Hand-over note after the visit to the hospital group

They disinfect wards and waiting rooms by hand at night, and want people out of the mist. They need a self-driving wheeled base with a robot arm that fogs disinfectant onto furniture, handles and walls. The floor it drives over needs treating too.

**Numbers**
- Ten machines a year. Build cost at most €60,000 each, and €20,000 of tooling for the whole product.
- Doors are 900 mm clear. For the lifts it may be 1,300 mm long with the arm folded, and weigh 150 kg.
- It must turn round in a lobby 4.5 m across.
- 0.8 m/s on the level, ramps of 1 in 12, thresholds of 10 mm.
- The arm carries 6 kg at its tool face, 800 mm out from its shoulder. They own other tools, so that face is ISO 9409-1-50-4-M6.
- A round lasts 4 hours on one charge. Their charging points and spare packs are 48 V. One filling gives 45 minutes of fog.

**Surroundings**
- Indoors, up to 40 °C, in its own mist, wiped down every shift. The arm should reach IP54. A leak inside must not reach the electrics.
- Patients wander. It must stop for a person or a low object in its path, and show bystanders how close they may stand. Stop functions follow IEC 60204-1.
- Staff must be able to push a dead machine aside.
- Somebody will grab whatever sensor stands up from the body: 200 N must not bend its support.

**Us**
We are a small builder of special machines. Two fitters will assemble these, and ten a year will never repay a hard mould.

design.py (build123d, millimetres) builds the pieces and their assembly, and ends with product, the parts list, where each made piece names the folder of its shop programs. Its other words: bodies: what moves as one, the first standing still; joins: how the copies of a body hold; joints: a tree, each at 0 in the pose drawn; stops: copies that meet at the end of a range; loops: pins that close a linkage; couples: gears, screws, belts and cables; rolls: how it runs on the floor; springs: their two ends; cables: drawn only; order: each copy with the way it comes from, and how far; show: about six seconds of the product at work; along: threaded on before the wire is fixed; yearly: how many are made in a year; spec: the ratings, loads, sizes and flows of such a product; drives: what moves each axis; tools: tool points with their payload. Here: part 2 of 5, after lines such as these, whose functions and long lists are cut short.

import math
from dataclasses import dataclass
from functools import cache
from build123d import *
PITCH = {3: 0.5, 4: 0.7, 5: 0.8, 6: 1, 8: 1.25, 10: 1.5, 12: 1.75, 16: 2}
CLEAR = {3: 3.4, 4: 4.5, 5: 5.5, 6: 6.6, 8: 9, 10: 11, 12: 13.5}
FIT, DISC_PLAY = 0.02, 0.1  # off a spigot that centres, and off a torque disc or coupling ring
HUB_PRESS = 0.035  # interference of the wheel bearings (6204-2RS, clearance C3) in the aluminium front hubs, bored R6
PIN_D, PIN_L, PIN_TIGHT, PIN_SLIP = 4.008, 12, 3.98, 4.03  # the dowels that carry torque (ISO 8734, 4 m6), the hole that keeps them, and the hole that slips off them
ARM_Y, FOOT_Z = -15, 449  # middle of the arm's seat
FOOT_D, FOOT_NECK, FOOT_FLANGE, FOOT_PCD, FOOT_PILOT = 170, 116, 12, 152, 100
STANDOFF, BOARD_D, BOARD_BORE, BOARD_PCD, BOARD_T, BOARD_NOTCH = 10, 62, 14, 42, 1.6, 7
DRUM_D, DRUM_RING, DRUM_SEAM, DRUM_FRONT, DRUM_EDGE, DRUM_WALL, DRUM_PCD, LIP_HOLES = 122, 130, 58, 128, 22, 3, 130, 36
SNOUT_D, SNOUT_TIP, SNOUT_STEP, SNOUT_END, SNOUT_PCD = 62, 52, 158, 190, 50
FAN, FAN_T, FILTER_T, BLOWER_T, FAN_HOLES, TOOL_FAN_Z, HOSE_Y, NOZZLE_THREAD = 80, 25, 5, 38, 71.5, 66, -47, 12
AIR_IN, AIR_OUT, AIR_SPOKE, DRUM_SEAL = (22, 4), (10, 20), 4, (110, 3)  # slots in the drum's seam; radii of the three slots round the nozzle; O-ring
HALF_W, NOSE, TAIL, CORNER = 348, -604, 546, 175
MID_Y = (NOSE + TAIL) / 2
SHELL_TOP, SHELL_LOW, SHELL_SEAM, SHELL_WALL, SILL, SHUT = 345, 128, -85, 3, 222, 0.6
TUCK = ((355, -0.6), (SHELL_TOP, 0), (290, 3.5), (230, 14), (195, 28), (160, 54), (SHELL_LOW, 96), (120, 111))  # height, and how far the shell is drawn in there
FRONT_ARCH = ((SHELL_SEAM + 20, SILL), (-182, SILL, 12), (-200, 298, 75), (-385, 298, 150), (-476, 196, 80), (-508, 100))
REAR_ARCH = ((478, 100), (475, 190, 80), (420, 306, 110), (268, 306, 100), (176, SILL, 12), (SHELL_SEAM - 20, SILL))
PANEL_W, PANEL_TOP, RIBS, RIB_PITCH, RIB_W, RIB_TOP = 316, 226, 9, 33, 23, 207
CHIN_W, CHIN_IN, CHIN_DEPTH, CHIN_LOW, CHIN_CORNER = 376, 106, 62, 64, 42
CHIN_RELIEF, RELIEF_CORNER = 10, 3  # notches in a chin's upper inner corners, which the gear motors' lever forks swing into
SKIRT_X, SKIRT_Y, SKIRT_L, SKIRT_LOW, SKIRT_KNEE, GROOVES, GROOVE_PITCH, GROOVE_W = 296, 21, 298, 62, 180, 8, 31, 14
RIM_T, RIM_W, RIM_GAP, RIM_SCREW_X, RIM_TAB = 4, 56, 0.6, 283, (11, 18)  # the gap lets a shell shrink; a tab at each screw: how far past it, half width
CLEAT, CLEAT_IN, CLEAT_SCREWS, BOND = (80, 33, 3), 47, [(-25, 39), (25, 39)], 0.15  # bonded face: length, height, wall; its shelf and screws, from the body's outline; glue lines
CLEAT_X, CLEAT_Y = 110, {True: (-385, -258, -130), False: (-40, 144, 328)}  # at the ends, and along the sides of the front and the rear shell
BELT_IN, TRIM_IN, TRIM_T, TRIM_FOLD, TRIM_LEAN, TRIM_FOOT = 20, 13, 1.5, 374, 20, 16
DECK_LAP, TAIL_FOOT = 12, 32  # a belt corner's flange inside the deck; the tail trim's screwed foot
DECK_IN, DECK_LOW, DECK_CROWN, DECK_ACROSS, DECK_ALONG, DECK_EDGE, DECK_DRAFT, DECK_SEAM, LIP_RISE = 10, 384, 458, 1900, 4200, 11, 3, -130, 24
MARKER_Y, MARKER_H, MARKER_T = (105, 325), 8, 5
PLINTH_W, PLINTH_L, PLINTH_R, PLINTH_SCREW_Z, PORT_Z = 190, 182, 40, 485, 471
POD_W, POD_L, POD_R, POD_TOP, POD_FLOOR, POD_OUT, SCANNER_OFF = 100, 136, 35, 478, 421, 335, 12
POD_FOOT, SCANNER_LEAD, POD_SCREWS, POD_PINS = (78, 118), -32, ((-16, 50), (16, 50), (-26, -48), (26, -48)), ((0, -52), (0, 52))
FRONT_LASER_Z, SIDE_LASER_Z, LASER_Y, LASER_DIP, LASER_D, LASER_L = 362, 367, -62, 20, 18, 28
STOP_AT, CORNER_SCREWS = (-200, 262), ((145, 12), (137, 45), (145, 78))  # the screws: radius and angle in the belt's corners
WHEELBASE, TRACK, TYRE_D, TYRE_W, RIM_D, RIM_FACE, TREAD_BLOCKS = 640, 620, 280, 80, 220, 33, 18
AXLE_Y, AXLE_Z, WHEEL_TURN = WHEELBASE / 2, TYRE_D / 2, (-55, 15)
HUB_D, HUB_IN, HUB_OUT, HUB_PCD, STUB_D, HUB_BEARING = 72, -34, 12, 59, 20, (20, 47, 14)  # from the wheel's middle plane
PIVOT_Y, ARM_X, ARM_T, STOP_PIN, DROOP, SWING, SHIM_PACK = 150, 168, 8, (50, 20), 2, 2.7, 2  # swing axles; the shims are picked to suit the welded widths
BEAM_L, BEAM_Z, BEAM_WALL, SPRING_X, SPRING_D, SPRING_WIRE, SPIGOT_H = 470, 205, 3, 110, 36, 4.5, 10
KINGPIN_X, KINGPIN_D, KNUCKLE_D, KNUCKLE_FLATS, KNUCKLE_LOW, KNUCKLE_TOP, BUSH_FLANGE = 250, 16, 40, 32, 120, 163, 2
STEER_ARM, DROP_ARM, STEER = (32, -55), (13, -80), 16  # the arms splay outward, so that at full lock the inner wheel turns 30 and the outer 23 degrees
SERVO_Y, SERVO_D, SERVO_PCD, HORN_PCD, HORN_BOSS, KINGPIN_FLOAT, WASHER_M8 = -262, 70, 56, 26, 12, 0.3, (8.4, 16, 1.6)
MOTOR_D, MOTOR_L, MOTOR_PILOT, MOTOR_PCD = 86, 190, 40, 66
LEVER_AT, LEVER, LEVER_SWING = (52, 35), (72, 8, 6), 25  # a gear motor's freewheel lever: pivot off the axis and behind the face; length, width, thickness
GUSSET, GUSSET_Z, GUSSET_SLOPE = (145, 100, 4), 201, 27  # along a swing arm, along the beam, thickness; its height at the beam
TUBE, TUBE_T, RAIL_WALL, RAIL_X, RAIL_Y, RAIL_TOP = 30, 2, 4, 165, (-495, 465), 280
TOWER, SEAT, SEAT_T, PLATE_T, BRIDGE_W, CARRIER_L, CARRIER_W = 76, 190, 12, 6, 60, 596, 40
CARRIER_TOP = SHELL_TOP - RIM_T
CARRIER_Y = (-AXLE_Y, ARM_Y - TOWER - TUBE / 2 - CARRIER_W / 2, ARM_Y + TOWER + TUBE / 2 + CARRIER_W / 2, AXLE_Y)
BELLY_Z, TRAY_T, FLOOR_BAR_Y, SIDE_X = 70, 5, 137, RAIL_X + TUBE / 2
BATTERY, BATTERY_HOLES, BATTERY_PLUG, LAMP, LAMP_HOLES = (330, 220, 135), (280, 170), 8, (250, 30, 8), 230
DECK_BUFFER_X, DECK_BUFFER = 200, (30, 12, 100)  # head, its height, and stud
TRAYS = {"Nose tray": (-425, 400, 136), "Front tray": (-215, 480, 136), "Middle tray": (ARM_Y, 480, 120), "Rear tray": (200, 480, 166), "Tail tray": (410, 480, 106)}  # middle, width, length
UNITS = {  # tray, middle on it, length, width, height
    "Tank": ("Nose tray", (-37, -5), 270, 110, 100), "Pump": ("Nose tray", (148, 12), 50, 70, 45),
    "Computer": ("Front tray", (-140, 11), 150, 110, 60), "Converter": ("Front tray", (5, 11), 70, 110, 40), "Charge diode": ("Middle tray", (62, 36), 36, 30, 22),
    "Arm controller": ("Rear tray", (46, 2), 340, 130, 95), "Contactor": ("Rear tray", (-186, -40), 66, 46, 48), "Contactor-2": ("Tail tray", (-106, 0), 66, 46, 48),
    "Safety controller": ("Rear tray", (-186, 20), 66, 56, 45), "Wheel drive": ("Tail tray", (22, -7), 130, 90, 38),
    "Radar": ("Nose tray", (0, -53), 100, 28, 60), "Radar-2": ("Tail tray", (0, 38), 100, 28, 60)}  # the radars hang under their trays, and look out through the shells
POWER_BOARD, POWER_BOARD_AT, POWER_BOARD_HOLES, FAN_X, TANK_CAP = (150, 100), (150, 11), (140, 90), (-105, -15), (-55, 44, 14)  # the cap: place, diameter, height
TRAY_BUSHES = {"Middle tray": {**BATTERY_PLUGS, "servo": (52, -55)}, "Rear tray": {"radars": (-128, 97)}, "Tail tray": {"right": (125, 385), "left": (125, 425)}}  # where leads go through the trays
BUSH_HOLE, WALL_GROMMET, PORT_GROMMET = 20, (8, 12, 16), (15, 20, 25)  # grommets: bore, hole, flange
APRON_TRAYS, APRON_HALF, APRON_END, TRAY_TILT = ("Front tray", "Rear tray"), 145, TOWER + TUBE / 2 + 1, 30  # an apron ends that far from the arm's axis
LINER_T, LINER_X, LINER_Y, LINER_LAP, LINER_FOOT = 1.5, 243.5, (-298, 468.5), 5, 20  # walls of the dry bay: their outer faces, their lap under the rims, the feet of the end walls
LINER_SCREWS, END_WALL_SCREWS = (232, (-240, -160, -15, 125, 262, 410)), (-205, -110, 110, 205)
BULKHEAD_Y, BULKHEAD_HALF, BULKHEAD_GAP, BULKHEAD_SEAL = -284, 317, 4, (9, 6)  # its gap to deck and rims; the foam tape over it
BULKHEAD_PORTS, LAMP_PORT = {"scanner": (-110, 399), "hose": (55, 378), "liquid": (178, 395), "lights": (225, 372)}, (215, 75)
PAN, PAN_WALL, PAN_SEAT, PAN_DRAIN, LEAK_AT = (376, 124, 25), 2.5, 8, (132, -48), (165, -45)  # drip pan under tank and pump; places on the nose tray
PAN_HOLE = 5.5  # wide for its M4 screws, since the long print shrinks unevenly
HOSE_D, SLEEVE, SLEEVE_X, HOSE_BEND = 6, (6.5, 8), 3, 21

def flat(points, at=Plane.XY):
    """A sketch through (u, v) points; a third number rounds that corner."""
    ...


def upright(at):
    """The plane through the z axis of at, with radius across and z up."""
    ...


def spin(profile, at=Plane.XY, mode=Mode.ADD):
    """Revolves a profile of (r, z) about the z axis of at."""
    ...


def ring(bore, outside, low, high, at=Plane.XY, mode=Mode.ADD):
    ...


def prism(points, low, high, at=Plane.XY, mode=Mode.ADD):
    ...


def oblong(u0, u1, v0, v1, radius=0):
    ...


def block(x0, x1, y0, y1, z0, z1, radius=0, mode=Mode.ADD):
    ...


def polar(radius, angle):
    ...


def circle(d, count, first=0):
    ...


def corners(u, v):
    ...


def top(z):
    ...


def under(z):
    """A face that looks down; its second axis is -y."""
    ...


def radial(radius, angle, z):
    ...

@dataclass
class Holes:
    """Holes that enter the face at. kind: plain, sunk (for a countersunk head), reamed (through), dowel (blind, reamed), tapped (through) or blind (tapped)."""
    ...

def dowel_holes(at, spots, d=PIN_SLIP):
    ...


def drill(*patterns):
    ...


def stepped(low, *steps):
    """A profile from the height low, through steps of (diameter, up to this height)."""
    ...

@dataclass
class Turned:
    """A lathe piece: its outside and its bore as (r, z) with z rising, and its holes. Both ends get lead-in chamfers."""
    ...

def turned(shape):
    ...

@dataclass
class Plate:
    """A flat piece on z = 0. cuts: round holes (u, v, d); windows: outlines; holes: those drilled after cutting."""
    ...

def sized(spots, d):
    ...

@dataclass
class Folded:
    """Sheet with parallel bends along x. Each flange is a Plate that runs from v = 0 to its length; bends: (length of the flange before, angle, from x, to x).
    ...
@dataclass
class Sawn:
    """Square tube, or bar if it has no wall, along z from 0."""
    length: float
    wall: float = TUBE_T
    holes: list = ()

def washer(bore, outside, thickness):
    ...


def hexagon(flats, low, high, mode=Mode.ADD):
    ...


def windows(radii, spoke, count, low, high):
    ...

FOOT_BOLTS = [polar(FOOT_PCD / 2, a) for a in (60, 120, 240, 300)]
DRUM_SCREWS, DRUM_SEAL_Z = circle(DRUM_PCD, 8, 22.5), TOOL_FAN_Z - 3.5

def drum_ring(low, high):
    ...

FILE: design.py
def make_drum():
    r, inner, neck_z = DRUM_D / 2, DRUM_D / 2 - DRUM_WALL, 98
    with BuildPart() as part:
        spin([(0, DRUM_SEAM), (r, DRUM_SEAM), (r, DRUM_FRONT, DRUM_EDGE), (0, DRUM_FRONT)])
        block(-21, 21, -r - 18, 0, neck_z - 17, neck_z + 17)  # drip well under the drum, with its lip
        block(-23, 23, -r - 22, -r - 16, neck_z - 19, neck_z + 19)
        block(-8, 8, 0, r + 4, DRUM_SEAM, DRUM_SEAM + 24)
        spin([(0, DRUM_SEAM), (inner, DRUM_SEAM), (inner, DRUM_FRONT - DRUM_WALL, DRUM_EDGE - DRUM_WALL), (0, DRUM_FRONT - DRUM_WALL)], mode=Mode.SUBTRACT)
        block(-18, 18, -r - 18, 0, neck_z - 14, neck_z + 14, mode=Mode.SUBTRACT)
        drum_ring(DRUM_SEAM, DRUM_SEAM + 4)
        spin([(0, DRUM_SEAM), (inner + 1, DRUM_SEAM), (inner, DRUM_SEAM + 2), (0, DRUM_SEAM + 2)], mode=Mode.SUBTRACT)  # lead-in for the O-ring
        for spot in DRUM_SCREWS:
            ring(0, 6.4, DRUM_SEAM + 4, DRUM_SEAM + 30, Plane((*spot, 0)), Mode.SUBTRACT)
        drill(Holes(top(DRUM_SEAM + 4), DRUM_SCREWS, 3.2, 4), Holes(top(DRUM_FRONT), [(0, 0)], 2 * AIR_OUT[1], 4), Holes(top(DRUM_FRONT), circle(SNOUT_PCD, 3, 90), CLEAR[4], 4),
              Holes(top(neck_z + 19), [(u, -r - 19) for u in (-LIP_HOLES / 2, LIP_HOLES / 2)], 3, 3))
    return part.part


SNOUT_L, SNOUT_FLOOR = SNOUT_END - DRUM_FRONT, 12
SNOUT = Turned([(SNOUT_D / 2, 0), (SNOUT_D / 2, SNOUT_STEP - DRUM_FRONT - 4), (SNOUT_TIP / 2 + 1, SNOUT_STEP - DRUM_FRONT), (SNOUT_TIP / 2, SNOUT_L - 3), (SNOUT_TIP / 2 - 3, SNOUT_L)],
               stepped(0, (2 * AIR_OUT[1] + 1, SNOUT_L - SNOUT_FLOOR), (NOZZLE_THREAD - PITCH[NOZZLE_THREAD], SNOUT_L)),
               [Holes(under(0), circle(SNOUT_PCD, 3, 270), 4, 9, "blind"), Holes(radial(SNOUT_D / 2, 90, 18), [(0, 0)], 4, 11.3, "tapped"),
                Holes(top(SNOUT_L), [(0, 0)], NOZZLE_THREAD, SNOUT_FLOOR, "tapped")])


def make_snout():
    with BuildPart() as part:
        add(turned(SNOUT))
        windows(AIR_OUT, AIR_SPOKE, 3, SNOUT_L - SNOUT_FLOOR, SNOUT_L)
    return part.part


def make_o_ring():
    bore, cord = DRUM_SEAL
    with BuildPart() as part:
        Torus((bore + cord) / 2, cord / 2)
    return part.part


def make_spray_nozzle():
    with BuildPart() as part:
        r = NOZZLE_THREAD / 2
        hexagon(17, -SNOUT_FLOOR - 8, -SNOUT_FLOOR)
        spin([(0, 1), (r - 1, 1), (r, 0), (r, -32), (0, -32)])
        spin([(0, 1), (0.15, 1), (0.15, 0), (2, -3), (2, -32), (0, -32)], mode=Mode.SUBTRACT)
    return part.part


def fan(thickness):
    with BuildPart() as part:
        block(-FAN / 2, FAN / 2, -FAN / 2, FAN / 2, 0, thickness, 5)
        ring(32, FAN - 4, 0, thickness, mode=Mode.SUBTRACT)
        for low, high in ((0, 2), (thickness - 2, thickness)):  # a guard on each face
            for k in range(4):
                prism(oblong(15, FAN / 2 - 1, -1.5, 1.5), low, high, Plane.XY.rotated((0, 0, 90 * k)))
            for d in (46, 61):
                ring(d - 1.5, d + 1.5, low, high)
        for k in range(7):  # blades
            prism([(-7, 5), (-5.5, 5), (7, thickness - 3), (5.5, thickness - 3)], 13, FAN / 2 - 4, Plane((0, 0, 0), (*polar(1, 51.4 * k + 90), 0), (*polar(1, 51.4 * k), 0)))
        drill(Holes(top(thickness), corners(FAN_HOLES / 2, FAN_HOLES / 2), 4.4, thickness))
    return part.part


def make_fan_filter():
    """The frame and the bars that hold its mat"""
    with BuildPart() as part:
        block(-FAN / 2, FAN / 2, -FAN / 2, FAN / 2, 0, FILTER_T, 5)
        ring(0, FAN - 4, 0, FILTER_T, mode=Mode.SUBTRACT)
        for k in range(3):
            prism(oblong(1 - FAN / 2, FAN / 2 - 1, -1, 1), 0, 1.5, Plane.XY.rotated((0, 0, 60 * k)))
        drill(Holes(top(FILTER_T), corners(FAN_HOLES / 2, FAN_HOLES / 2), 4.4, FILTER_T))
    return part.part


def make_line_tie():
    """A small tie round the hose and the cable alone."""
    with BuildPart() as part:
        with BuildSketch():
            SlotCenterToCenter(6.2, 8.2, 90)
            SlotCenterToCenter(6.2, 6.2, 90, mode=Mode.SUBTRACT)
        extrude(amount=1.8, both=True)
        block(-2.5, 2.5, 6.6, 11, -3, 3)
    return part.part


def cable_tie(d, lift):
    """A tie round a limb of that diameter, drawn out toward +x over the hose and the cable, whose middles lie lift above it."""
    with BuildPart() as part:
        for grow, mode in ((1.2, Mode.ADD), (0, Mode.SUBTRACT)):
            big, small, far = d / 2 + grow, 6.6 + grow, d / 2 + lift
            touch = math.degrees(math.acos((big - small) / far))
            (u, v), (p, q) = polar(big, touch), polar(small, touch)
            with BuildSketch(top(-2.4)):
                with BuildLine():
                    ThreePointArc((u, v), (-big, 0), (u, -v))
                    ThreePointArc((far + p, -q), (far + small, 0), (far + p, q))
                    Line((u, -v), (far + p, -q))
                    Line((far + p, q), (u, v))
                make_face()
            extrude(amount=4.8, mode=mode)
        block(far + 7.2, far + 12, -3.5, 3.5, -4, 4)
    return part.part

# ---------------------------------------------------------------- frame

RAIL_L = RAIL_Y[1] - RAIL_Y[0]
TRAY_SCREW = 36  # from a tray's middle to its screws on the rails
RAIL = Sawn(RAIL_L, RAIL_WALL, [Holes(Plane((0, -TUBE / 2, 0), (1, 0, 0), (0, -1, 0)), [(0, RAIL_Y[1] - y - v) for y, _, _ in TRAYS.values() for v in (-TRAY_SCREW, TRAY_SCREW)], 4, RAIL_WALL, "tapped")])
VENT = [Holes(radial(TUBE / 2, 0, 25), [(0, 0)], 4, TUBE_T)]  # lets a welded tube breathe
CROSS_TUBE = Sawn(2 * RAIL_X - TUBE, holes=VENT)
TOWER_POST = Sawn(FOOT_Z - SEAT_T - RAIL_TOP, 3, [Holes(radial(TUBE / 2, 0, 25), [(0, 0)], 4, 3)])
SCANNER_POST = Sawn(POD_FLOOR - PLATE_T - CARRIER_TOP, holes=VENT)
CARRIER_POST = Sawn(CARRIER_TOP - 2 * PLATE_T - RAIL_TOP, holes=VENT)
RAIL_POST = Sawn(CARRIER_TOP - PLATE_T - RAIL_TOP, holes=VENT)
BEAM = Sawn(BEAM_L, BEAM_WALL, [Holes(radial(TUBE / 2, 0, 25), [(0, 0)], 4, BEAM_WALL)])
BOSS_L = BEAM_Z + TUBE / 2 - KNUCKLE_TOP - BUSH_FLANGE
KINGPIN_BOSS = Sawn(BOSS_L, 0, [Holes(top(BOSS_L), [(0, 0)], 20, BOSS_L, "reamed")])


def tapped(thickness, spots, d):
    return Holes(top(thickness), spots, d, thickness, "tapped")


ARM_SEAT = Plate(SEAT_T, oblong(-SEAT / 2, SEAT / 2, -SEAT / 2, SEAT / 2, 6), [(0, 0, FOOT_PILOT + 0.2)], holes=[tapped(SEAT_T, FOOT_BOLTS, 8)])
BRIDGE = Plate(PLATE_T, oblong(-RAIL_X - 22, RAIL_X + 22, -BRIDGE_W / 2, BRIDGE_W / 2, 3), holes=[tapped(PLATE_T, [(-SPRING_X, 0), (SPRING_X, 0)], 6)])
CARRIER = Plate(PLATE_T, oblong(-CARRIER_L / 2, CARRIER_L / 2, -CARRIER_W / 2, CARRIER_W / 2, 5),
                holes=[tapped(PLATE_T, [(-RIM_SCREW_X, 0), (RIM_SCREW_X, 0)], 5), tapped(PLATE_T, [(-DECK_BUFFER_X, 0), (DECK_BUFFER_X, 0)], 6)])
SCANNER_SEAT = Plate(PLATE_T, oblong(-40, 40, -60, 60, 10), [(0, SCANNER_LEAD, BUSH_HOLE)], holes=[tapped(PLATE_T, POD_SCREWS, 5), Holes(top(PLATE_T), POD_PINS, PIN_TIGHT, PLATE_T, "reamed")])
FLOOR_BAR_SCREWS = [(-140, 0), (0, 0), (140, 0)]
FLOOR_BAR = Plate(PLATE_T, oblong(-SIDE_X, SIDE_X, -18, 18), holes=[tapped(PLATE_T, FLOOR_BAR_SCREWS, 6)])
STOP_Y, STOP_Z = PIVOT_Y + STOP_PIN[0], AXLE_Z + STOP_PIN[1]
STOP_RISE, BUMP = 5, 8  # room above the stop's head; the axle's way to its buffers
STOP_FALL = STOP_PIN[1] - (Rot(0, 0, -DROOP) * Pos(*STOP_PIN)).position.Y
GATE_HALF, GATE_TOP = BATTERY[1] / 2 + 4, 240  # the battery slides out through the side plate
SIDE_LEG = [(GATE_HALF, GATE_TOP, 15), (GATE_HALF, BELLY_Z + TRAY_T, 3), (160, BELLY_Z + TRAY_T, 5), (220, 140, 20), (220, RAIL_TOP - 10, 5)]
SIDE_HOLD_DOWNS = [(-170, 210), (170, 210)]  # the plate is screwed down by these while its edges are chamfered
SIDE_PLATE = Plate(PLATE_T, SIDE_LEG + [(-u, v, r) for u, v, r in SIDE_LEG[::-1]], sized(SIDE_HOLD_DOWNS, 6.6),
                   [oblong(y - 10, y + 10, STOP_Z - 6.5 - STOP_FALL, STOP_Z + 6.5 + STOP_RISE, 3) for y in (-STOP_Y, STOP_Y)], [Holes(top(PLATE_T), [(-PIVOT_Y, AXLE_Z), (PIVOT_Y, AXLE_Z)], 10.2, PLATE_T)])

# ---------------------------------------------------------------- trays and what they carry

def unit_screws(name):
    _, _, length, width, _ = UNITS[name]
    return corners(length / 2 + 7, width / 2 - 10) if length > 100 else [(-length / 2 - 7, 0), (length / 2 + 7, 0)]


def shifted(spots, by):
    return [(u + by[0], v + by[1]) for u, v in spots]


FAN_SCREWS = corners(FAN_HOLES / 2, FAN_HOLES / 2)[::2]
TRAY_HOLES = Holes(top(TRAY_T), corners(RAIL_X, TRAY_SCREW), CLEAR[4], TRAY_T, "sunk")
POWER_POSTS = corners(POWER_BOARD_HOLES[0] / 2, POWER_BOARD_HOLES[1] / 2)


def tray_threads(name):
    """Those of the units on it."""
    return [spot for unit, (tray, at, *_) in UNITS.items() if tray == name for spot in shifted(unit_screws(unit), at)]


LINER_BEND = 2.5 * LINER_T
WALL_SCREW_V = LINER_BEND - LINER_FOOT + 7  # on an end wall's foot
BULKHEAD_SCREWS, TAIL_LINER_SCREWS = ([(x, y) for x in END_WALL_SCREWS] for y in (BULKHEAD_Y + LINER_BEND - WALL_SCREW_V, LINER_Y[1] - LINER_BEND + WALL_SCREW_V))


def liner_screws(side):
    return [(side * LINER_SCREWS[0], y) for y in LINER_SCREWS[1]]


def tray_shape(name):
    middle, wide, long = TRAYS[name]
    threads = tray_threads(name) + [(x, y - middle) for x, y in liner_screws(-1) + liner_screws(1) + BULKHEAD_SCREWS + TAIL_LINER_SCREWS if abs(y - middle) < long / 2]
    outline, cuts, more = oblong(-wide / 2, wide / 2, -long / 2, long / 2, 8), sized(shifted(TRAY_BUSHES.get(name, {}).values(), (0, -middle)), BUSH_HOLE), [TRAY_HOLES]
    if name == "Nose tray":
        cuts.append((*PAN_DRAIN, 14))
    if name == "Middle tray":
        cuts += [(x, 0, FAN - 4) for x in FAN_X]
        threads += [spot for x in FAN_X for spot in shifted(FAN_SCREWS, (x, 0))]
    if name == "Front tray":
        more.append(tapped(TRAY_T, shifted(POWER_POSTS, POWER_BOARD_AT), 3))
    if name in APRON_TRAYS:  # an apron closes the floor up to the cross tube
        toward, end = math.copysign(1, ARM_Y - middle), abs(ARM_Y - middle) - APRON_END
        k = 3 if toward > 0 else 1
        outline[k:k] = [(toward * u, toward * v, 3) for u, v in ((APRON_HALF, long / 2), (APRON_HALF, end), (-APRON_HALF, end), (-APRON_HALF, long / 2))]
    return Plate(TRAY_T, outline, cuts, holes=[tapped(TRAY_T, threads, 4), *more])


TRAY_TOP, LINER_TOP = RAIL_TOP + TRAY_T, CARRIER_TOP - 0.5
END_WALL_HALF = LINER_X - LINER_T - 1
END_WALL_FOOT = Plate(LINER_T, oblong(-END_WALL_HALF, END_WALL_HALF, LINER_BEND - LINER_FOOT, 0), sized([(x, WALL_SCREW_V) for x in END_WALL_SCREWS], CLEAR[4]))
SOCKET_X, SOCKET_D = {"Filler coupling": -110, "Key switch": -55, "Joint selector": 0, "Release button": 55, "Charging socket": 110}, 16  # in the tail trim
FILLER_PORT = (SOCKET_X["Filler coupling"], 480)


def liner_shape(side):
    """Floor, wall and ledge between a rail and the rims: it shuts both wheel arches of one side off from the dry bay."""
    (y0, y1), root, web = LINER_Y, LINER_X - LINER_BEND, LINER_TOP - RAIL_TOP + LINER_T - 2 * LINER_BEND
    (u0, u1), ledge = sorted((-side * y0, -side * y1)), HALF_W - RIM_W + LINER_LAP - LINER_X - LINER_BEND + LINER_T
    tips = [spot for name, (y, *_) in list(TRAYS.items())[1:] for spot in shifted(tray_threads(name), (0, y))] + shifted(shifted(POWER_POSTS, POWER_BOARD_AT), (0, TRAYS["Front tray"][0]))
    holes = sized(liner_screws(side), CLEAR[4]) + sized(tips, 6) + [(*LAMP_PORT, WALL_GROMMET[1])]
    floor = Plate(LINER_T, oblong(u0, u1, SIDE_X + 2 - root, 0), [(-side * y, side * x - root, d) for x, y, d in holes if side * x > SIDE_X])
    outline = [(-side * y, *rest) for y, *rest in ((y0, 0), (y1, 0), (y1, 9), (y1 - 37, ledge, 110), (y0, ledge, 3))]
    notches = [(-side * y - CARRIER_W / 2 - 1, -side * y + CARRIER_W / 2 + 1, web + LINER_BEND - PLATE_T - 0.5) for y in CARRIER_Y[1:]]
    return Folded([floor, Plate(LINER_T, oblong(u0, u1, 0, web)), Plate(LINER_T, outline)], [(0, 90, u0, u1), (web, -90, u0, u1)], notches)


def tail_liner_shape():
    u, web, root = END_WALL_HALF, LINER_TOP - TRAY_TOP - 2 * LINER_BEND, LINER_Y[1] + LINER_BEND - LINER_T
    ledge = TAIL - RIM_W + LINER_LAP - root
    half = [(u, 0), (u, 9), (u - 35, ledge, 30)]
    shelf = Plate(LINER_T, half + [(-x, *rest) for x, *rest in half[::-1]], [(FILLER_PORT[0], FILLER_PORT[1] - root, WALL_GROMMET[1])])
    return Folded([END_WALL_FOOT, Plate(LINER_T, oblong(-u, u, 0, web)), shelf], [(0, 90, -u, u), (web, -90, -u, u)])


def bulkhead_shape():
    """The wall between the nose, which holds the liquid, and the dry bay; its top follows the deck."""
    u, root = END_WALL_HALF, TRAY_TOP + LINER_BEND
    arch = [(x, deck_z(x, BULKHEAD_Y) - SHELL_WALL - BULKHEAD_GAP - root) for x in (-BULKHEAD_HALF, 0, BULKHEAD_HALF)]
    wing = SHELL_TOP + BULKHEAD_GAP - root
    with BuildSketch() as wall:
        with BuildLine():
            ThreePointArc(*arch)
            Polyline(arch[2], (BULKHEAD_HALF, wing), (u, wing), (u, 0), (-u, 0), (-u, wing), (-BULKHEAD_HALF, wing), arch[0])
        make_face()
    return Folded([END_WALL_FOOT, Plate(LINER_T, wall.sketch.face(), [(-x, z - root, WALL_GROMMET[1]) for x, z in BULKHEAD_PORTS.values()])], [(0, 90, -u, u)])


def make_drip_pan():
    """Tank and pump stand on bosses above the drain, whose weir keeps 2 of liquid back for the leak sensor."""
    (length, width, height), y, drain = PAN, UNITS["Tank"][1][1], Plane((*PAN_DRAIN, 0))
    spots = [spot for name in ("Tank", "Pump") for spot in shifted(unit_screws(name), UNITS[name][1])]
    with BuildPart() as part:
        for wall, mode in ((0, Mode.ADD), (PAN_WALL, Mode.SUBTRACT)):
            block(wall - length / 2, length / 2 - wall, y + wall - width / 2, y + width / 2 - wall, wall, height, 6 - wall, mode)
        for spot in [*spots, *shifted(corners(50, 40), UNITS["Tank"][1])]:
            ring(0, 13, 0, PAN_SEAT, Plane((*spot, 0)))
        spin([(0, PAN_WALL + 2), (4, PAN_WALL + 2), (4, -12), (4.6, -12), (3.6, -18), (0, -18)], drain)
        drill(Holes(top(PAN_SEAT), spots, PAN_HOLE, PAN_SEAT), Holes(top(PAN_SEAT), [PAN_DRAIN], 5, 30))
    return part.part


def make_leak_sensor():
    with BuildPart() as part:
        block(-12, 12, -8, 8, 0, 12, 3)
        block(-5, 5, -8, 8, 0, 1, mode=Mode.SUBTRACT)  # the liquid bridges the electrodes in this gap
    return part.part


PUMP_X, (HOSE_X, HOSE_Z) = UNITS["Pump"][1][0], BULKHEAD_PORTS["hose"]
SLEEVE_WAY = [(PUMP_X, -385, HOSE_Z - 3), (PUMP_X, -358, HOSE_Z - 3), (HOSE_X, -318, HOSE_Z), (HOSE_X, -255, HOSE_Z), (30, -22, 390),
              (SLEEVE_X, ARM_Y + 20, 420), (SLEEVE_X, ARM_Y + 20, PORT_Z), (SLEEVE_X, ARM_Y + PLINTH_L / 2 + 3, PORT_Z)]


def make_hose_sleeve():
    """A second wall round the pressure hose, in one length from outside the plinth down to the drip pan."""
    with BuildPart() as part:
        with BuildLine() as way:
            FilletPolyline(*SLEEVE_WAY, radius=HOSE_BEND)
        with BuildSketch(Plane(SLEEVE_WAY[0], z_dir=(0, 1, 0))):
            Circle(SLEEVE[1] / 2)
            Circle(SLEEVE[0] / 2, mode=Mode.SUBTRACT)
        sweep(path=way.wire())
    return part.part


CHIN_SCREW_IN = CHIN_IN + CHIN_DEPTH - 12
LAMPS = [Pos(0, NOSE + 205), Pos(0, TAIL - 205), Pos(-235, SKIRT_Y) * Rot(0, 0, 90), Pos(235, SKIRT_Y) * Rot(0, 0, 90)]
LAMP_SCREWS = [tuple((place * Pos(u, 0)).position)[:2] for place in LAMPS for u in (-LAMP_HOLES / 2, LAMP_HOLES / 2)]
LAMP_LEADS = [tuple((place * Pos(LAMP_HOLES / 2 - 20, 0)).position)[:2] for place in LAMPS]
SKIRT_SCREWS = [(x, SKIRT_Y + v) for x in (20 - SKIRT_X, SKIRT_X - 20) for v in (-110, 110)]
CHIN_SCREWS = [(x, y) for y in (NOSE + CHIN_SCREW_IN, TAIL - CHIN_SCREW_IN) for x in (-110, 110)]
BELLY_SCREWS = [(x, y) for y in (-FLOOR_BAR_Y, FLOOR_BAR_Y) for x, _ in FLOOR_BAR_SCREWS]
BATTERY_SCREWS = corners(BATTERY_HOLES[0] / 2, BATTERY_HOLES[1] / 2)
BELLY_HALF = [(140, NOSE + CHIN_SCREW_IN - 10, 8), (140, -260, 20), (172, -160, 10), (200, SKIRT_Y - 140, 10), (SKIRT_X - 11, SKIRT_Y - 140, 8), (SKIRT_X - 11, SKIRT_Y + 140, 8), (172, SKIRT_Y + 140, 10), (140, 260, 20), (140, TAIL - CHIN_SCREW_IN + 10, 8)]
BELLY = Plate(TRAY_T, BELLY_HALF + [(-u, v, r) for u, v, r in BELLY_HALF[::-1]],
              sized(BELLY_SCREWS + BATTERY_SCREWS, CLEAR[6]) + sized(SKIRT_SCREWS + CHIN_SCREWS, 4.8) + sized(LAMP_LEADS, 8), holes=[tapped(TRAY_T, LAMP_SCREWS, 4)])


def unit_foot(name):
    """Where another piece lies on the tray's far side, the screws' tips stay 1 inside the tray"""
    return 4 if name.startswith(("Radar", "Wheel drive")) else 3


def cased_unit(name):
    """A bought unit on a foot with screw lugs."""
    (_, _, length, width, height), foot = UNITS[name], unit_foot(name)
    with BuildPart() as part:
        block(-length / 2 - 12, length / 2 + 12, -width / 2, width / 2, 0, foot, 3)
        block(-length / 2, length / 2, -width / 2, width / 2, foot, height, 18 if name == "Tank" else 4)
        if name == "Tank":
            ring(0, TANK_CAP[1], height, height + TANK_CAP[2], Plane((TANK_CAP[0], 0, 0)))
        elif length > 60 and name != "Radar":
            for k in range(int(length // 20)):  # cooling ribs
                block(20 * k - length / 2 + 8, 20 * k - length / 2 + 18, -width, width, height - 6, height, mode=Mode.SUBTRACT)
        drill(Holes(top(foot), unit_screws(name), CLEAR[4], foot))
    return part.part


def make_battery():
    length, width, height = BATTERY
    with BuildPart() as part:
        block(-length / 2, length / 2, -width / 2, width / 2, 0, height, 10)
        block(95, 148, -40, 12, height, height + BATTERY_PLUG, 3)  # fuses and keyed, sealed plugs
        drill(Holes(under(0), BATTERY_SCREWS, 6, 12))
    return part.part


def make_deck_buffer():
    head, high, stud = DECK_BUFFER
    with BuildPart() as part:
        spin([(0, 0), (head / 2, 0, 2), (head / 2, -high), (3, -high), (3, -high - stud), (0, -high - stud)])
    return part.part


def make_floor_lamp():
    length, width, height = LAMP
    with BuildPart() as part:
        block(-length / 2, length / 2, -width / 2, width / 2, -height, 0, 3)
        drill(Holes(under(-height), [(-LAMP_HOLES / 2, 0), (LAMP_HOLES / 2, 0)], CLEAR[4], height), Holes(under(-height), [(25 * k, 0) for k in range(-3, 4)], 16, 3))
    return part.part


POWER_PCB = Plate(BOARD_T, oblong(-POWER_BOARD[0] / 2, POWER_BOARD[0] / 2, -POWER_BOARD[1] / 2, POWER_BOARD[1] / 2), sized(POWER_POSTS, 3.2))

# ---------------------------------------------------------------- swing axles and steering

BEAM_SIDE, BEAM_TOP, BEAM_LOW = AXLE_Y - TUBE / 2, BEAM_Z + TUBE / 2, BEAM_Z - TUBE / 2
SWING_ARM = Plate(ARM_T, [(PIVOT_Y - 20, AXLE_Z - 18, 14), (PIVOT_Y + 18, AXLE_Z - 18, 14), (BEAM_SIDE, BEAM_LOW + 3), (BEAM_SIDE, BEAM_TOP - 3), (BEAM_SIDE - 30, BEAM_TOP - 3, 30), (PIVOT_Y - 20, AXLE_Z + 14, 14)],
                  holes=[Holes(top(ARM_T), [(PIVOT_Y, AXLE_Z)], 16, ARM_T, "reamed"), tapped(ARM_T, [(STOP_Y, STOP_Z)], 8)])

AXLE_GUSSET = Plate(GUSSET[2], [(8, 0), (GUSSET[0], 0), (GUSSET[0], 8), (8, GUSSET[1]), (0, GUSSET[1]), (0, 8)])  # takes the wheels' side load from the beam to the pivot
MOTOR_SCREWS, SERVO_SCREWS, HORN_SCREWS = circle(MOTOR_PCD, 4, 45), circle(SERVO_PCD, 4, 45), circle(HORN_PCD, 4, 45)
MOTOR_PLATE = Plate(ARM_T, [(-46, -46, 20), (46, -46, 20), (46, 40, 20), (22, BEAM_TOP - AXLE_Z + 6, 6), (-22, BEAM_TOP - AXLE_Z + 6, 6), (-46, 40, 20)],
                    [(0, 0, MOTOR_PILOT + 0.3)], holes=[Holes(top(ARM_T), MOTOR_SCREWS, CLEAR[8], ARM_T)])
SERVO_PLATE = Plate(PLATE_T, [(-40, -AXLE_Y - SERVO_Y - 8), (40, -AXLE_Y - SERVO_Y - 8), (40, 38, 15), (-40, 38, 15)], sized(SERVO_SCREWS, CLEAR[6]) + [(0, 0, 14)])
KNUCKLE_SCREWS, KNUCKLE_PINS, HORN_PINS = circle(20, 2, 90), circle(20, 2), circle(HORN_PCD, 2)
STEERING_ARM = Plate(ARM_T, [(-15, 19, 8), (-15, -24, 20), (STEER_ARM[0] - 6, STEER_ARM[1] - 12, 14), (STEER_ARM[0] + 12, STEER_ARM[1] - 12, 10), (STEER_ARM[0] + 12, STEER_ARM[1] + 10, 10),
                             (15, -32, 15), (15, 19, 8)],
                     sized(KNUCKLE_SCREWS, CLEAR[6]), holes=[tapped(ARM_T, [STEER_ARM], 8), Holes(top(ARM_T), KNUCKLE_PINS, PIN_TIGHT, ARM_T, "reamed")])
DROP_PINS = [(-DROP_ARM[0], DROP_ARM[1]), DROP_ARM]
DROP_PLATE = Plate(ARM_T, [(-20, 20, 12), (-DROP_ARM[0] - 13, DROP_ARM[1] - 12, 10), (DROP_ARM[0] + 13, DROP_ARM[1] - 12, 10), (20, 20, 12)], [(0, 0, HORN_BOSS + 0.6)],
                   holes=[Holes(top(ARM_T), HORN_SCREWS, CLEAR[5], ARM_T), tapped(ARM_T, DROP_PINS, 8), Holes(top(ARM_T), HORN_PINS, PIN_TIGHT, ARM_T, "reamed")])
SPRING_SPIGOT = Turned(stepped(0, (22, SPIGOT_H)), lead=1)
KINGPIN_TOP = BEAM_TOP + BUSH_FLANGE + KINGPIN_FLOAT
KNUCKLE = Turned(stepped(KNUCKLE_LOW, (KNUCKLE_D, KNUCKLE_TOP), (KINGPIN_D - 0.04, KINGPIN_TOP), (9.4, KINGPIN_TOP + 2.5), (12, KINGPIN_TOP + 17)),
                 holes=[Holes(under(KNUCKLE_LOW), KNUCKLE_SCREWS, 6, 10, "blind"), dowel_holes(under(KNUCKLE_LOW), KNUCKLE_PINS),
                        Holes(radial(KNUCKLE_FLATS / 2, 0, AXLE_Z), [(0, 0)], 16, KNUCKLE_FLATS, "reamed")], lead=1)
STUB_IN = KINGPIN_X + KNUCKLE_FLATS / 2 - TRACK / 2  # the knuckle's flat, from the wheel's middle plane
HUB_SHOULDER, HUB_SPAN = HUB_IN + HUB_BEARING[2], 12
STUB_END = HUB_SHOULDER + HUB_SPAN + HUB_BEARING[2]
STUB_AXLE = Turned(stepped(STUB_IN - KNUCKLE_FLATS - 17, (12, STUB_IN - KNUCKLE_FLATS - 2), (9.4, STUB_IN - KNUCKLE_FLATS + 0.5), (16 - 0.03, STUB_IN), (26, HUB_IN), (STUB_D, STUB_END - 0.5), (9.4, STUB_END + 2), (12, STUB_END + 23)), lead=1)
HUB_SCREWS = circle(HUB_PCD, 3, 90)
HUB_THREADS = Holes(top(HUB_OUT), HUB_SCREWS, 6, 13, "blind")
FRONT_HUB = Turned(stepped(HUB_IN, (HUB_D, HUB_OUT)), stepped(HUB_IN, (HUB_BEARING[1] - HUB_PRESS, HUB_SHOULDER), (41, HUB_SHOULDER + HUB_SPAN), (HUB_BEARING[1] - HUB_PRESS, HUB_OUT)), [HUB_THREADS])
HUB_SPACER = Turned(stepped(0, (26, HUB_SPAN)), stepped(0, (STUB_D + 0.2, HUB_SPAN)))
REAR_HUB = Turned(stepped(HUB_IN, (44, -10), (HUB_D, HUB_OUT)), stepped(HUB_IN, (STUB_D, STUB_END), (HUB_BEARING[1], HUB_OUT)), [HUB_THREADS])
KEY, KEY_L, KEY_TOP = 6, 28, 12.8  # DIN 6885


def make_knuckle():
    with BuildPart() as part:
        add(turned(KNUCKLE))
        for side in (-1, 1):
            block(side * KNUCKLE_FLATS / 2, side * KNUCKLE_D, -20, 20, KNUCKLE_LOW, KNUCKLE_TOP, mode=Mode.SUBTRACT)
    return part.part


def make_rear_hub():
    with BuildPart() as part:
        add(turned(REAR_HUB))
        block(0, KEY_TOP, -KEY / 2, KEY / 2, HUB_IN, STUB_END, mode=Mode.SUBTRACT)
    return part.part


def make_axle_spring():
    return washer(SPRING_D - 2 * SPRING_WIRE, SPRING_D, RAIL_TOP - BEAM_TOP)


BUFFER_H = RAIL_TOP - BEAM_TOP - SPIGOT_H - BUMP


def make_rubber_buffer():
    with BuildPart() as part:
        spin([(0, PLATE_T), (3, PLATE_T), (3, 0), (11, 0), (11, -10), (8, -BUFFER_H, 4), (0, -BUFFER_H)])
    return part.part


PIVOT_SHOULDER, PIVOT_THREAD, PIVOT_GAP = 16, 16, SIDE_X - ARM_X - ARM_T  # ISO 7379; from a swing arm to its side plate


def make_pivot_screw():
    with BuildPart() as part:
        spin([(0, 8), (9, 8), (9, 0), (5.98, 0), (5.98, -PIVOT_SHOULDER), (5, -PIVOT_SHOULDER), (5, -PIVOT_SHOULDER - PIVOT_THREAD), (0, -PIVOT_SHOULDER - PIVOT_THREAD)])
        hexagon(6, 3, 8, Mode.SUBTRACT)
    return part.part


def make_flange_nut_m10():
    with BuildPart() as part:
        spin([(0, 0), (10.9, 0), (10.9, 1.5), (7, 3.5), (0, 3.5)])
        hexagon(15, 1.5, 10)
        ring(0, 10, 0, 10, mode=Mode.SUBTRACT)
    return part.part


MOTOR_FACE = BEAM_L / 2 - TRACK / 2  # from the wheel's middle plane
LEVER_PIVOT = Plane((LEVER_AT[0], 0, MOTOR_FACE - LEVER_AT[1]), (1, 0, 0), (0, -1, 0))


def make_gear_motor_case():
    with BuildPart() as part:
        f = MOTOR_FACE
        spin(stepped(f - MOTOR_L, (60, f - 175), (76, f - 150), (80, f - 70), (MOTOR_D, f), (MOTOR_PILOT, f + 6)) + [(13.3, f + 6), (13.3, f - 30), (0, f - 30), (0, f - MOTOR_L)])
        drill(Holes(top(f), MOTOR_SCREWS, 8, 14))
        half, gap = LEVER[1] / 2, LEVER[2] / 2 + 0.1
        prism(oblong(-14, 12, -12, 14, 2), -8, 8, LEVER_PIVOT)  # the lever's fork, whose sides end its swing
        ring(5, 12.4, -gap, gap, LEVER_PIVOT, Mode.SUBTRACT)
        prism([(3, -half), (20, -half), *(tuple(Vector(u, half).rotate(Axis.Z, LEVER_SWING))[:2] for u in (20, 3))], -gap, gap, LEVER_PIVOT, Mode.SUBTRACT)
    return part.part


def make_freewheel_lever():
    length, width, thickness = LEVER
    with BuildPart() as part:
        ring(5.1, 12, -thickness / 2, thickness / 2)
        block(3, length - 20, -width / 2, width / 2, -thickness / 2, thickness / 2)
        spin([(0, length - 26), (6, length - 26), (8, length, 5), (0, length)], Plane.YZ)
    return part.part


def key_outline():
    return oblong(-KEY / 2, KEY / 2, HUB_IN + 5, HUB_IN + 5 + KEY_L, KEY / 2 - 0.01)


def make_gear_motor_shaft():
    with BuildPart() as part:
        spin(stepped(MOTOR_FACE - 29.7, (26, HUB_IN), (STUB_D - FIT, STUB_END - 1)) + [(0, STUB_END - 1), (0, MOTOR_FACE - 29.7)])
        prism(key_outline(), STUB_D / 2 - 3.5, STUB_D, Plane.YZ, Mode.SUBTRACT)
        drill(Holes(top(STUB_END - 1), [(0, 0)], 8, 19))
    return part.part


def make_key():
    with BuildPart() as part:
        prism(key_outline(), STUB_D / 2 - 3.5, STUB_D / 2 + 2.5, Plane.YZ)
    return part.part


SERVO_TOP = BEAM_LOW - PLATE_T


def make_servo_case():
    with BuildPart() as part:
        spin([(0, SERVO_TOP), (SERVO_D / 2, SERVO_TOP), (SERVO_D / 2, KNUCKLE_LOW + 6), (SERVO_D / 2 - 4, KNUCKLE_LOW + 2), (19.3, KNUCKLE_LOW + 2), (19.3, KNUCKLE_LOW + 14), (0, KNUCKLE_LOW + 14)])
        drill(Holes(top(SERVO_TOP), SERVO_SCREWS, 6, 12))
    return part.part


def make_servo_output():
    with BuildPart() as part:
        ring(0, 38, KNUCKLE_LOW, KNUCKLE_LOW + 13.7)
        ring(0, HORN_BOSS, KNUCKLE_LOW - 5, KNUCKLE_LOW)
        drill(Holes(under(KNUCKLE_LOW), HORN_SCREWS, 5, 10), dowel_holes(under(KNUCKLE_LOW), HORN_PINS))
    return part.part


def make_rod_end():
    """Female rod end M8: the ball's bore along z, the shank along +x."""
    with BuildPart() as part:
        ring(0, 22, -4.5, 4.5)
        spin([(0, 8), (4.4, 8), (5.8, 17), (5.8, 36), (4, 36), (4, 20), (0, 20)], Plane.YZ)
        Sphere(8, mode=Mode.SUBTRACT)
    return part.part


def make_rod_end_ball():
    with BuildPart() as part:
        Sphere(7.94)
        ring(8, 20, -6, 6, mode=Mode.INTERSECT)
    return part.part


# ---------------------------------------------------------------- wheels: the outer side looks along +z

def make_tyre():
    r, w, bead = TYRE_D / 2, TYRE_W / 2, RIM_D / 2 - 8
    half = [(bead, RIM_FACE - 4), (RIM_D / 2 + 0.5, RIM_FACE - 4), (RIM_D / 2 + 1, w - 1, 4), (r - 4, w + 1, 16)]
    with BuildPart() as part:
        spin([*half, (r, 10, 60), (r, -10, 60), *((u, -v, *rest) for u, v, *rest in half[::-1]), (bead, 9 - RIM_FACE), (bead + 10, 9 - RIM_FACE), (r - 14, 12 - w, 8), (r - 14, w - 12, 8), (bead + 10, RIM_FACE - 9), (bead, RIM_FACE - 9)])
        pitch = math.pi * TYRE_D / TREAD_BLOCKS
        zigzag = [(-0.3 * pitch, w + 2), (-0.5 * pitch, 24), (0, 8), (0.46 * pitch, 22), (0.46 * pitch, 25.5), (0, 11.5), (-0.42 * pitch, 25), (-0.22 * pitch, w + 2)]
        groove = Solid.extrude(flat(zigzag, Plane.YZ.offset(r - 20)), (25, 0, 0)).cut(Solid.revolve(flat([(0, -w - 3), (r - 19, -w - 3), (r - 7, -30), (r - 3, -10), (r - 3, 10), (r - 7, 30), (r - 19, w + 3), (0, w + 3)], Plane.XZ), 360, Axis.Z))
        add([groove.moved(Rot(180 * side, 0, 0) * Rot(0, 0, 360 * k / TREAD_BLOCKS)) for side in (0, 1) for k in range(TREAD_BLOCKS)], mode=Mode.SUBTRACT)
    return part.part


def make_wheel_rim():
    r, bead, well = RIM_D / 2, RIM_D / 2 - 8, RIM_D / 2 - 14
    with BuildPart() as part:
        spin([(18, HUB_OUT - 4), (HUB_BEARING[1] / 2 - 0.05, HUB_OUT - 4), (HUB_BEARING[1] / 2 - 0.05, HUB_OUT), (40, HUB_OUT), (well, 2), (well, 6 - RIM_FACE), (bead - 2, -RIM_FACE), (r, -RIM_FACE), (r, 4 - RIM_FACE), (bead, 4 - RIM_FACE),
              (bead, RIM_FACE - 4), (r, RIM_FACE - 4), (r, RIM_FACE), (bead - 2, RIM_FACE), (well, RIM_FACE - 6), (40, RIM_FACE - 2), (18, RIM_FACE - 4)])
        for a in (90, 210, 330):  # three forked spokes
            with BuildSketch(Plane.XY.rotated((0, 0, a + 60))):
                with Locations((84, 0)):
                    Ellipse(53, 55)
                Circle(well - 1, mode=Mode.INTERSECT)
            with BuildSketch(Plane.XY.rotated((0, 0, a))):
                with Locations((73, 0)):
                    Ellipse(18, 12.5)
        extrude(amount=RIM_FACE, mode=Mode.SUBTRACT)
        drill(Holes(top(RIM_FACE), HUB_SCREWS, CLEAR[6], RIM_FACE), Holes(top(RIM_FACE), HUB_SCREWS, 11, RIM_FACE - HUB_OUT - 9))
        spin([(0, 0), (4, 0), (4, 22), (0, 22)], Plane((*polar(well + 1, 270), 12), z_dir=(0, 0.7, 0.7)))  # valve
    return part.part


# ---------------------------------------------------------------- grey shells, skirts and end panels

def plan(inset, z=0):
    """The body's outline seen from above, drawn in by inset."""
    return flat(oblong(inset - HALF_W, HALF_W - inset, NOSE + inset, TAIL - inset, CORNER - inset), top(z))


def tuck(wall=0, count=14):
    """(inset, z) down the shell's outside, or wall further in."""
    line = Edge.make_spline([Vector(inset, z) for z, inset in TUCK])
    return [tuple(line.position_at(k / (count - 1)) + line.tangent_at(k / (count - 1)).rotate(Axis.Z, 90) * wall)[:2] for k in range(count)]


def inset_at(z, wall=0):
    points = tuck(wall, 120)
    return next(a + (b - a) * (z - u) / (v - u) for (a, u), (b, v) in zip(points, points[1:]) if v <= z)


@cache
def hull(wall=0):
    return Solid.make_loft([plan(inset, z).outer_wire() for inset, z in tuck(wall)])


def arch_outline(front):
    return [*FRONT_ARCH, (FRONT_ARCH[0][0], FRONT_ARCH[-1][1])] if front else [*REAR_ARCH, (REAR_ARCH[-1][0], REAR_ARCH[0][1])]


PANEL_OPENING = [(-PANEL_W / 2, 100), (PANEL_W / 2, 100), (PANEL_W / 2, PANEL_TOP, 14), (-PANEL_W / 2, PANEL_TOP, 14)]


def half_span(front):
    return (NOSE - 20, SHELL_SEAM - SHUT) if front else (SHELL_SEAM + SHUT, TAIL + 20)


def shell(front):
    with BuildPart() as part:
        add(hull())
        add(hull(SHELL_WALL), mode=Mode.SUBTRACT)
        block(-400, 400, *half_span(front), SHELL_LOW, SHELL_TOP, mode=Mode.INTERSECT)
        prism(arch_outline(front), -400, 400, Plane.YZ, Mode.SUBTRACT)
        prism(PANEL_OPENING, -700, 700, Plane.XZ, Mode.SUBTRACT)
    return part.part


def make_front_shell():
    return shell(True)


def make_rear_shell():
    return shell(False)


def rim_screws(front):
    return [(x, y) for y in (CARRIER_Y[:2] if front else CARRIER_Y[2:]) for x in (-RIM_SCREW_X, RIM_SCREW_X)]


def deck_screws(front):
    """A straight driver reaches them from below, past the tyres."""
    u, v = polar(*CORNER_SCREWS[0 if front else 1])
    return [(side * (HALF_W - CORNER + u), NOSE + CORNER - v if front else TAIL - CORNER + v) for side in (-1, 1)]


def cleat_places(front):
    """On the body's outline with +y inward: two at the end, then three on each side."""
    end = Pos(0, NOSE) if front else Pos(0, TAIL) * Rot(0, 0, 180)
    return [end * Pos(x, 0) for x in (-CLEAT_X, CLEAT_X)] + [Pos(side * HALF_W, y) * Rot(0, 0, 90 * side) for side in (-1, 1) for y in CLEAT_Y[front]]


def cleat_screws(places):
    return [tuple((place * Pos(*spot)).position)[:2] for place in places for spot in CLEAT_SCREWS]


def rim_shape(front):
    """The ledge inside a shell's top edge. Its tabs are screwed to the frame, and the shell's cleats to it."""
    past, half = RIM_TAB
    with BuildSketch() as ledge:
        add(plan(inset_at(CARRIER_TOP, SHELL_WALL) + RIM_GAP))
        add(plan(RIM_W), mode=Mode.SUBTRACT)
        for x, y in rim_screws(front):
            add(flat(oblong(*sorted((x - math.copysign(past, x), math.copysign(HALF_W - CLEAT_IN, x))), y - half, y + half, 6)))
        add(flat(oblong(-400, 400, *half_span(front))), mode=Mode.INTERSECT)
    return Plate(RIM_T, ledge.sketch.face(), sized(rim_screws(front), CLEAR[5]) + sized(deck_screws(front) + cleat_screws(cleat_places(front)), 4.8))


def make_shell_cleat():
    """Bonded flat to a shell's wall, and screwed to the rim above it"""
    (length, height, wall), seat = CLEAT, SHELL_WALL + BOND
    low, root = CARRIER_TOP - height, inset_at(CARRIER_TOP, seat + 1)
    with BuildPart() as part:
        extrude(curve_band(seat, seat + wall, CARRIER_TOP, low), length / 2, both=True)
        block(-length / 2, length / 2, root, CLEAT_IN, CARRIER_TOP - wall, CARRIER_TOP)
        for u, v in CLEAT_SCREWS:
            ring(0, 11, CARRIER_TOP - 14, CARRIER_TOP, Plane((u, v, 0)))
            prism([(root, CARRIER_TOP - 1), (v, CARRIER_TOP - 1), (v, CARRIER_TOP - 11), (inset_at(low, seat + 1), low + 1)], u - 2, u + 2, Plane.YZ)
        drill(Holes(top(CARRIER_TOP), CLEAT_SCREWS, 3.4, 16))
    return part.part


def make_skirt():
    """The right skirt, about its own middle in y. It ends under the sill, and slides out when its two screws are loose."""
    x, half, out = SKIRT_X, SKIRT_L / 2, HALF_W - inset_at(SILL - 2, SHELL_WALL) - 1.5
    face = [(x - 9, SKIRT_LOW), (x, SKIRT_LOW + 10), (x, SKIRT_KNEE), (out, SILL - 6), (out, SILL - 1)]
    back = [(out - 7, SILL - 1), (out - 7, SILL - 3), (x - 7, SKIRT_KNEE + 3), (x - 7, BELLY_Z + TRAY_T + 12), (x - 28, BELLY_Z + TRAY_T + 12), (x - 28, BELLY_Z + TRAY_T), (x - 10, BELLY_Z + TRAY_T), (x - 10, SKIRT_LOW)]
    with BuildPart() as part:
        prism(face + back, -half, half, Plane.XZ)
        groove = [(x + 2, 88), (x - 4, 96), (x - 4, SKIRT_KNEE + 1.5), (out - 11, SILL - 13), (out, SILL - 10), (out, 88)]
        for k in range(GROOVES):
            y = (k - (GROOVES - 1) / 2) * GROOVE_PITCH
            prism(groove, y - GROOVE_W / 2, y + GROOVE_W / 2, Plane.XZ, Mode.SUBTRACT)
        for v in (3 - half, half - 11):  # two struts pass a kick on to the side plate
            prism([(SIDE_X + PLATE_T + 1, 185), (x - 2, 170), (x - 2, SKIRT_KNEE + 2), (x + 12, 200), (SIDE_X + PLATE_T + 1, 200)], v, v + 8, Plane.XZ)
        drill(Holes(under(BELLY_Z + TRAY_T), [(x - 20, v) for v in (-110, 110)], 3.4, 12))
    return part.part


def curve_band(near, far, high, low):
    """A side view of the layer between two depths under the shell's outside, from the body's end at y = 0."""
    heights = [high + (low - high) * k / 5 for k in range(6)]
    with BuildSketch(Plane.YZ) as band:
        with BuildLine():
            outer, inner = (Spline([(inset_at(z, wall), z) for z in heights]) for wall in (near, far))
            Line(outer @ 0, inner @ 0)
            Line(outer @ 1, inner @ 1)
        make_face()
    return band.sketch


def make_end_panel():
    """Ribbed panel with the chin under it; the body's end is y = 0, and its inside +y."""
    back, seat = CHIN_IN + CHIN_DEPTH, SHELL_WALL + 0.15
    with BuildPart() as part:
        for wall, mode in ((0, Mode.ADD), (3, Mode.SUBTRACT)):
            half = CHIN_W / 2 - wall
            tub = Solid.extrude(flat([(-half, back + 30), (-half, CHIN_IN + wall, CHIN_CORNER - wall), (half, CHIN_IN + wall, CHIN_CORNER - wall), (half, back + 30)], top(CHIN_LOW + wall)), (0, 0, SHELL_LOW - CHIN_LOW - 1 - 2 * wall))
            add(tub.fillet(16 - wall, [e for e in tub.edges().group_by(Axis.Z)[0] if e.center().Y < back + 29]), mode=mode)
        block(-CHIN_W, CHIN_W, back, back + 40, 0, 200, mode=Mode.SUBTRACT)
        for x in (-CHIN_W / 2, CHIN_W / 2):
            prism(oblong(back - CHIN_RELIEF, back + CHIN_RELIEF, SHELL_LOW - CHIN_RELIEF, SHELL_LOW + CHIN_RELIEF, RELIEF_CORNER), x - CHIN_RELIEF, x + CHIN_RELIEF, Plane.YZ, Mode.SUBTRACT)
        extrude(curve_band(seat, seat + 3, PANEL_TOP + 12, SHELL_LOW + 1), PANEL_W / 2 + 12, both=True)
        lowest = inset_at(SHELL_LOW + 1, seat)
        block(-PANEL_W / 2 + 1, PANEL_W / 2 - 1, lowest, lowest + 9, SHELL_LOW - 3, SHELL_LOW + 1)
        for k in range(RIBS):
            x = (k - (RIBS - 1) / 2) * RIB_PITCH
            extrude(curve_band(0, seat + 1, RIB_TOP, SHELL_LOW + 1).moved(Pos(x, 0, 0)), RIB_W / 2, both=True)
            prism([(inset_at(SHELL_LOW + 1), SHELL_LOW + 1), (CHIN_IN - 10, 108, 12), (CHIN_IN + 1, 92), (CHIN_IN + 1, SHELL_LOW + 1)], x - RIB_W / 2, x + RIB_W / 2, Plane.YZ)
        extrude(curve_band(-1, 1.2, RIB_TOP - 3, RIB_TOP - 32), RIB_W / 2 - 3, both=True, mode=Mode.SUBTRACT)  # finger recess in the middle rib
        block(-141, 141, CHIN_SCREW_IN - 11, back, 0, BELLY_Z + TRAY_T, mode=Mode.SUBTRACT)
        for x in (-110, 110):  # lugs that rest on the belly tray
            block(x - 8, x + 8, CHIN_IN + 2, back - 3, BELLY_Z + TRAY_T, BELLY_Z + TRAY_T + 12)
        drill(Holes(under(BELLY_Z + TRAY_T), [(x, -CHIN_SCREW_IN) for x in (-110, 110)], 3.4, 12))
    return part.part


# ---------------------------------------------------------------- belt

BELT_H, END_HALF, SIDE_HALF = DECK_LOW - SHELL_TOP, HALF_W - CORNER, (TAIL - NOSE) / 2 - CORNER
LIP_R = (SIDE_HALF ** 2 + LIP_RISE ** 2) / (2 * LIP_RISE)
TRIM_BEND = 2.5 * TRIM_T
TRIM_WEB = TRIM_FOLD - SHELL_TOP - TRIM_BEND


def make_belt_corner():
    """A quarter turn about the corner's centre."""
    r = CORNER - BELT_IN
    with BuildPart() as part:
        section = [(r - 18, 0), (r, 0), (r, BELT_H - 4), (CORNER - DECK_IN - 1, BELT_H - 1.5), (CORNER - DECK_IN - 1, BELT_H), (r - 3, BELT_H), (r - 3, 3), (r - 18, 3)]
        revolve(flat(section, Plane.XZ), Axis.Z, 90)
        foot, knee = CORNER - DECK_IN - SHELL_WALL - BOND, DECK_LAP - 3  # a flange laps inside the deck's wall
        leant = foot - knee * math.tan(math.radians(DECK_DRAFT))
        flange = [(foot - 4, BELT_H), (foot, BELT_H), (leant, BELT_H + knee), (leant - 0.8, BELT_H + DECK_LAP), (foot - 4, BELT_H + DECK_LAP)]
        revolve(flat(flange, upright(Plane.XY.rotated((0, 0, 4)))), Axis.Z, 82)
        for radius, angle in CORNER_SCREWS:
            boss = Plane((*polar(radius, angle), 0))
            ring(0, 12, 0, 14, boss)
            ring(0, 3.4, 0, 14, boss, Mode.SUBTRACT)
    return part.part


def lip_z(y):
    """The lower edge of the deck along the side."""
    return DECK_LOW + LIP_RISE - LIP_R + math.sqrt(LIP_R ** 2 - (y - MID_Y) ** 2)


def under_lip(y0, y1, side, drop, height=None):
    """A strip on a trim's leaning flange whose upper edge runs drop under the deck's lip; side: -1 left, 1 right."""
    edge = [(-side * y, (lip_z(y) - drop - TRIM_FOLD) / math.cos(math.radians(TRIM_LEAN))) for y in (y0, (y0 + y1) / 2, y1)]
    with BuildSketch() as strip:
        with BuildLine():
            upper = ThreePointArc(*edge)
            lower = ThreePointArc(*[(u, v - height) for u, v in edge]) if height else Line((edge[0][0], 0), (edge[2][0], 0))
            Line(upper @ 0, lower @ 0)
            Line(upper @ 1, lower @ 1)
        make_face()
    return strip.sketch.face()


LASER_SCREWS, COLLAR_V, COLLAR_D = [(-10, 0), (10, 0)], -3, 8.5  # the holder's collar lines the lead's hole in the trim


def laser_cuts(u, z):
    v = z - SHELL_TOP - TRIM_BEND
    return sized(shifted(LASER_SCREWS, (u, v)), 3.2) + [(u, v + COLLAR_V, COLLAR_D + 0.5)]


def side_trim_shape(front, side):
    y0, y1 = (MID_Y - SIDE_HALF + 0.5, DECK_SEAM - 1) if front else (DECK_SEAM + 1, MID_Y + SIDE_HALF - 0.5)
    u0, u1 = sorted((-side * y0, -side * y1))
    foot = TRIM_FOOT - TRIM_BEND
    return Folded([Plate(TRIM_T, oblong(u0, u1, -foot, 0)), Plate(TRIM_T, oblong(u0, u1, 0, TRIM_WEB), [] if front else laser_cuts(-side * LASER_Y, SIDE_LASER_Z)), Plate(TRIM_T, under_lip(y0, y1, side, -1))],
                  [(0, 90, u0, u1), (TRIM_WEB, TRIM_LEAN, u0, u1)])


def end_trim_shape(front):
    u, web, foot = END_HALF - 0.5, BELT_H - 2 * TRIM_BEND, TRIM_FOOT - TRIM_BEND
    held = [] if front else sized(shifted(cleat_screws(cleat_places(False)[:2]), (0, TRIM_IN + TRIM_BEND - TAIL)), 4.8)
    base = Plate(TRIM_T, oblong(-u, u, -foot if front else TRIM_BEND - TAIL_FOOT, 0), held)
    cuts = laser_cuts(0, FRONT_LASER_Z) if front else [(x, web / 2, SOCKET_D + 0.2) for x in SOCKET_X.values()]
    return Folded([base, Plate(TRIM_T, oblong(-u, u, 0, web), cuts), Plate(TRIM_T, oblong(-u, u, 0, foot))], [(0, 90, -u, u), (web, 90, -u, u)])


MARKER = Plate(MARKER_T, under_lip(*MARKER_Y, -1, 3, MARKER_H))


def laser_axis():
    """On the holder, whose back is z = 0 and whose +y is up."""
    return Plane((0, 13, 14), (1, 0, 0), (0, -math.sin(math.radians(LASER_DIP)), math.cos(math.radians(LASER_DIP))))


def laser_clamp():
    """The face of the boss whose screw bears on the laser's side and keeps its line level."""
    return Plane(laser_axis().location * radial(LASER_D / 2 + 9.5, 180, 11).location)


def make_laser_holder():
    with BuildPart() as part:
        block(-15, 15, -9, 9, 0, 10, 3)
        prism([(-6, 5), (14, 5), (19, 20), (0, 20)], -7, 7, Plane.YZ)
        ring(0, LASER_D + 6, 0, 18, laser_axis())
        ring(0, 8, -9, 0, laser_clamp())
        ring(0, LASER_D + 0.2, 3, 40, laser_axis(), Mode.SUBTRACT)
        drill(Holes(under(0), LASER_SCREWS, 2.4, 8.5), Holes(laser_clamp(), [(0, 0)], 2.4, 11))
        prism([(COLLAR_V - 2.4, 0), (COLLAR_V + 2.4, 0), (5, 3), (14, 11), (14, 19), (8, 19), (COLLAR_V - 2.4, 6)], -2.4, 2.4, Plane.YZ, Mode.SUBTRACT)  # way for the lead
        ring(4.5, COLLAR_D, -TRIM_T - 1.5, 0, Plane((0, COLLAR_V, 0)))
    return part.part


def make_line_laser():
    with BuildPart() as part:
        r = LASER_D / 2
        spin([(0, 0), (r, 0), (r, LASER_L - 10), (r + 1, LASER_L - 10), (r + 1, LASER_L - 1), (r, LASER_L), (5, LASER_L), (5, LASER_L - 2), (0, LASER_L - 2)])
    return part.part


SOCKET_HEAD = 7


def make_socket_cap():
    """Stretched over the charging socket's head, with a tab to pull it off by"""
    with BuildPart() as part:
        spin([(9, 0.5), (11.5, 0.5), (11.5, SOCKET_HEAD + 2, 1.5), (0, SOCKET_HEAD + 2), (0, SOCKET_HEAD), (9, SOCKET_HEAD)])
        block(10, 19, -4, 4, 4, 6, 1.5)
    return part.part
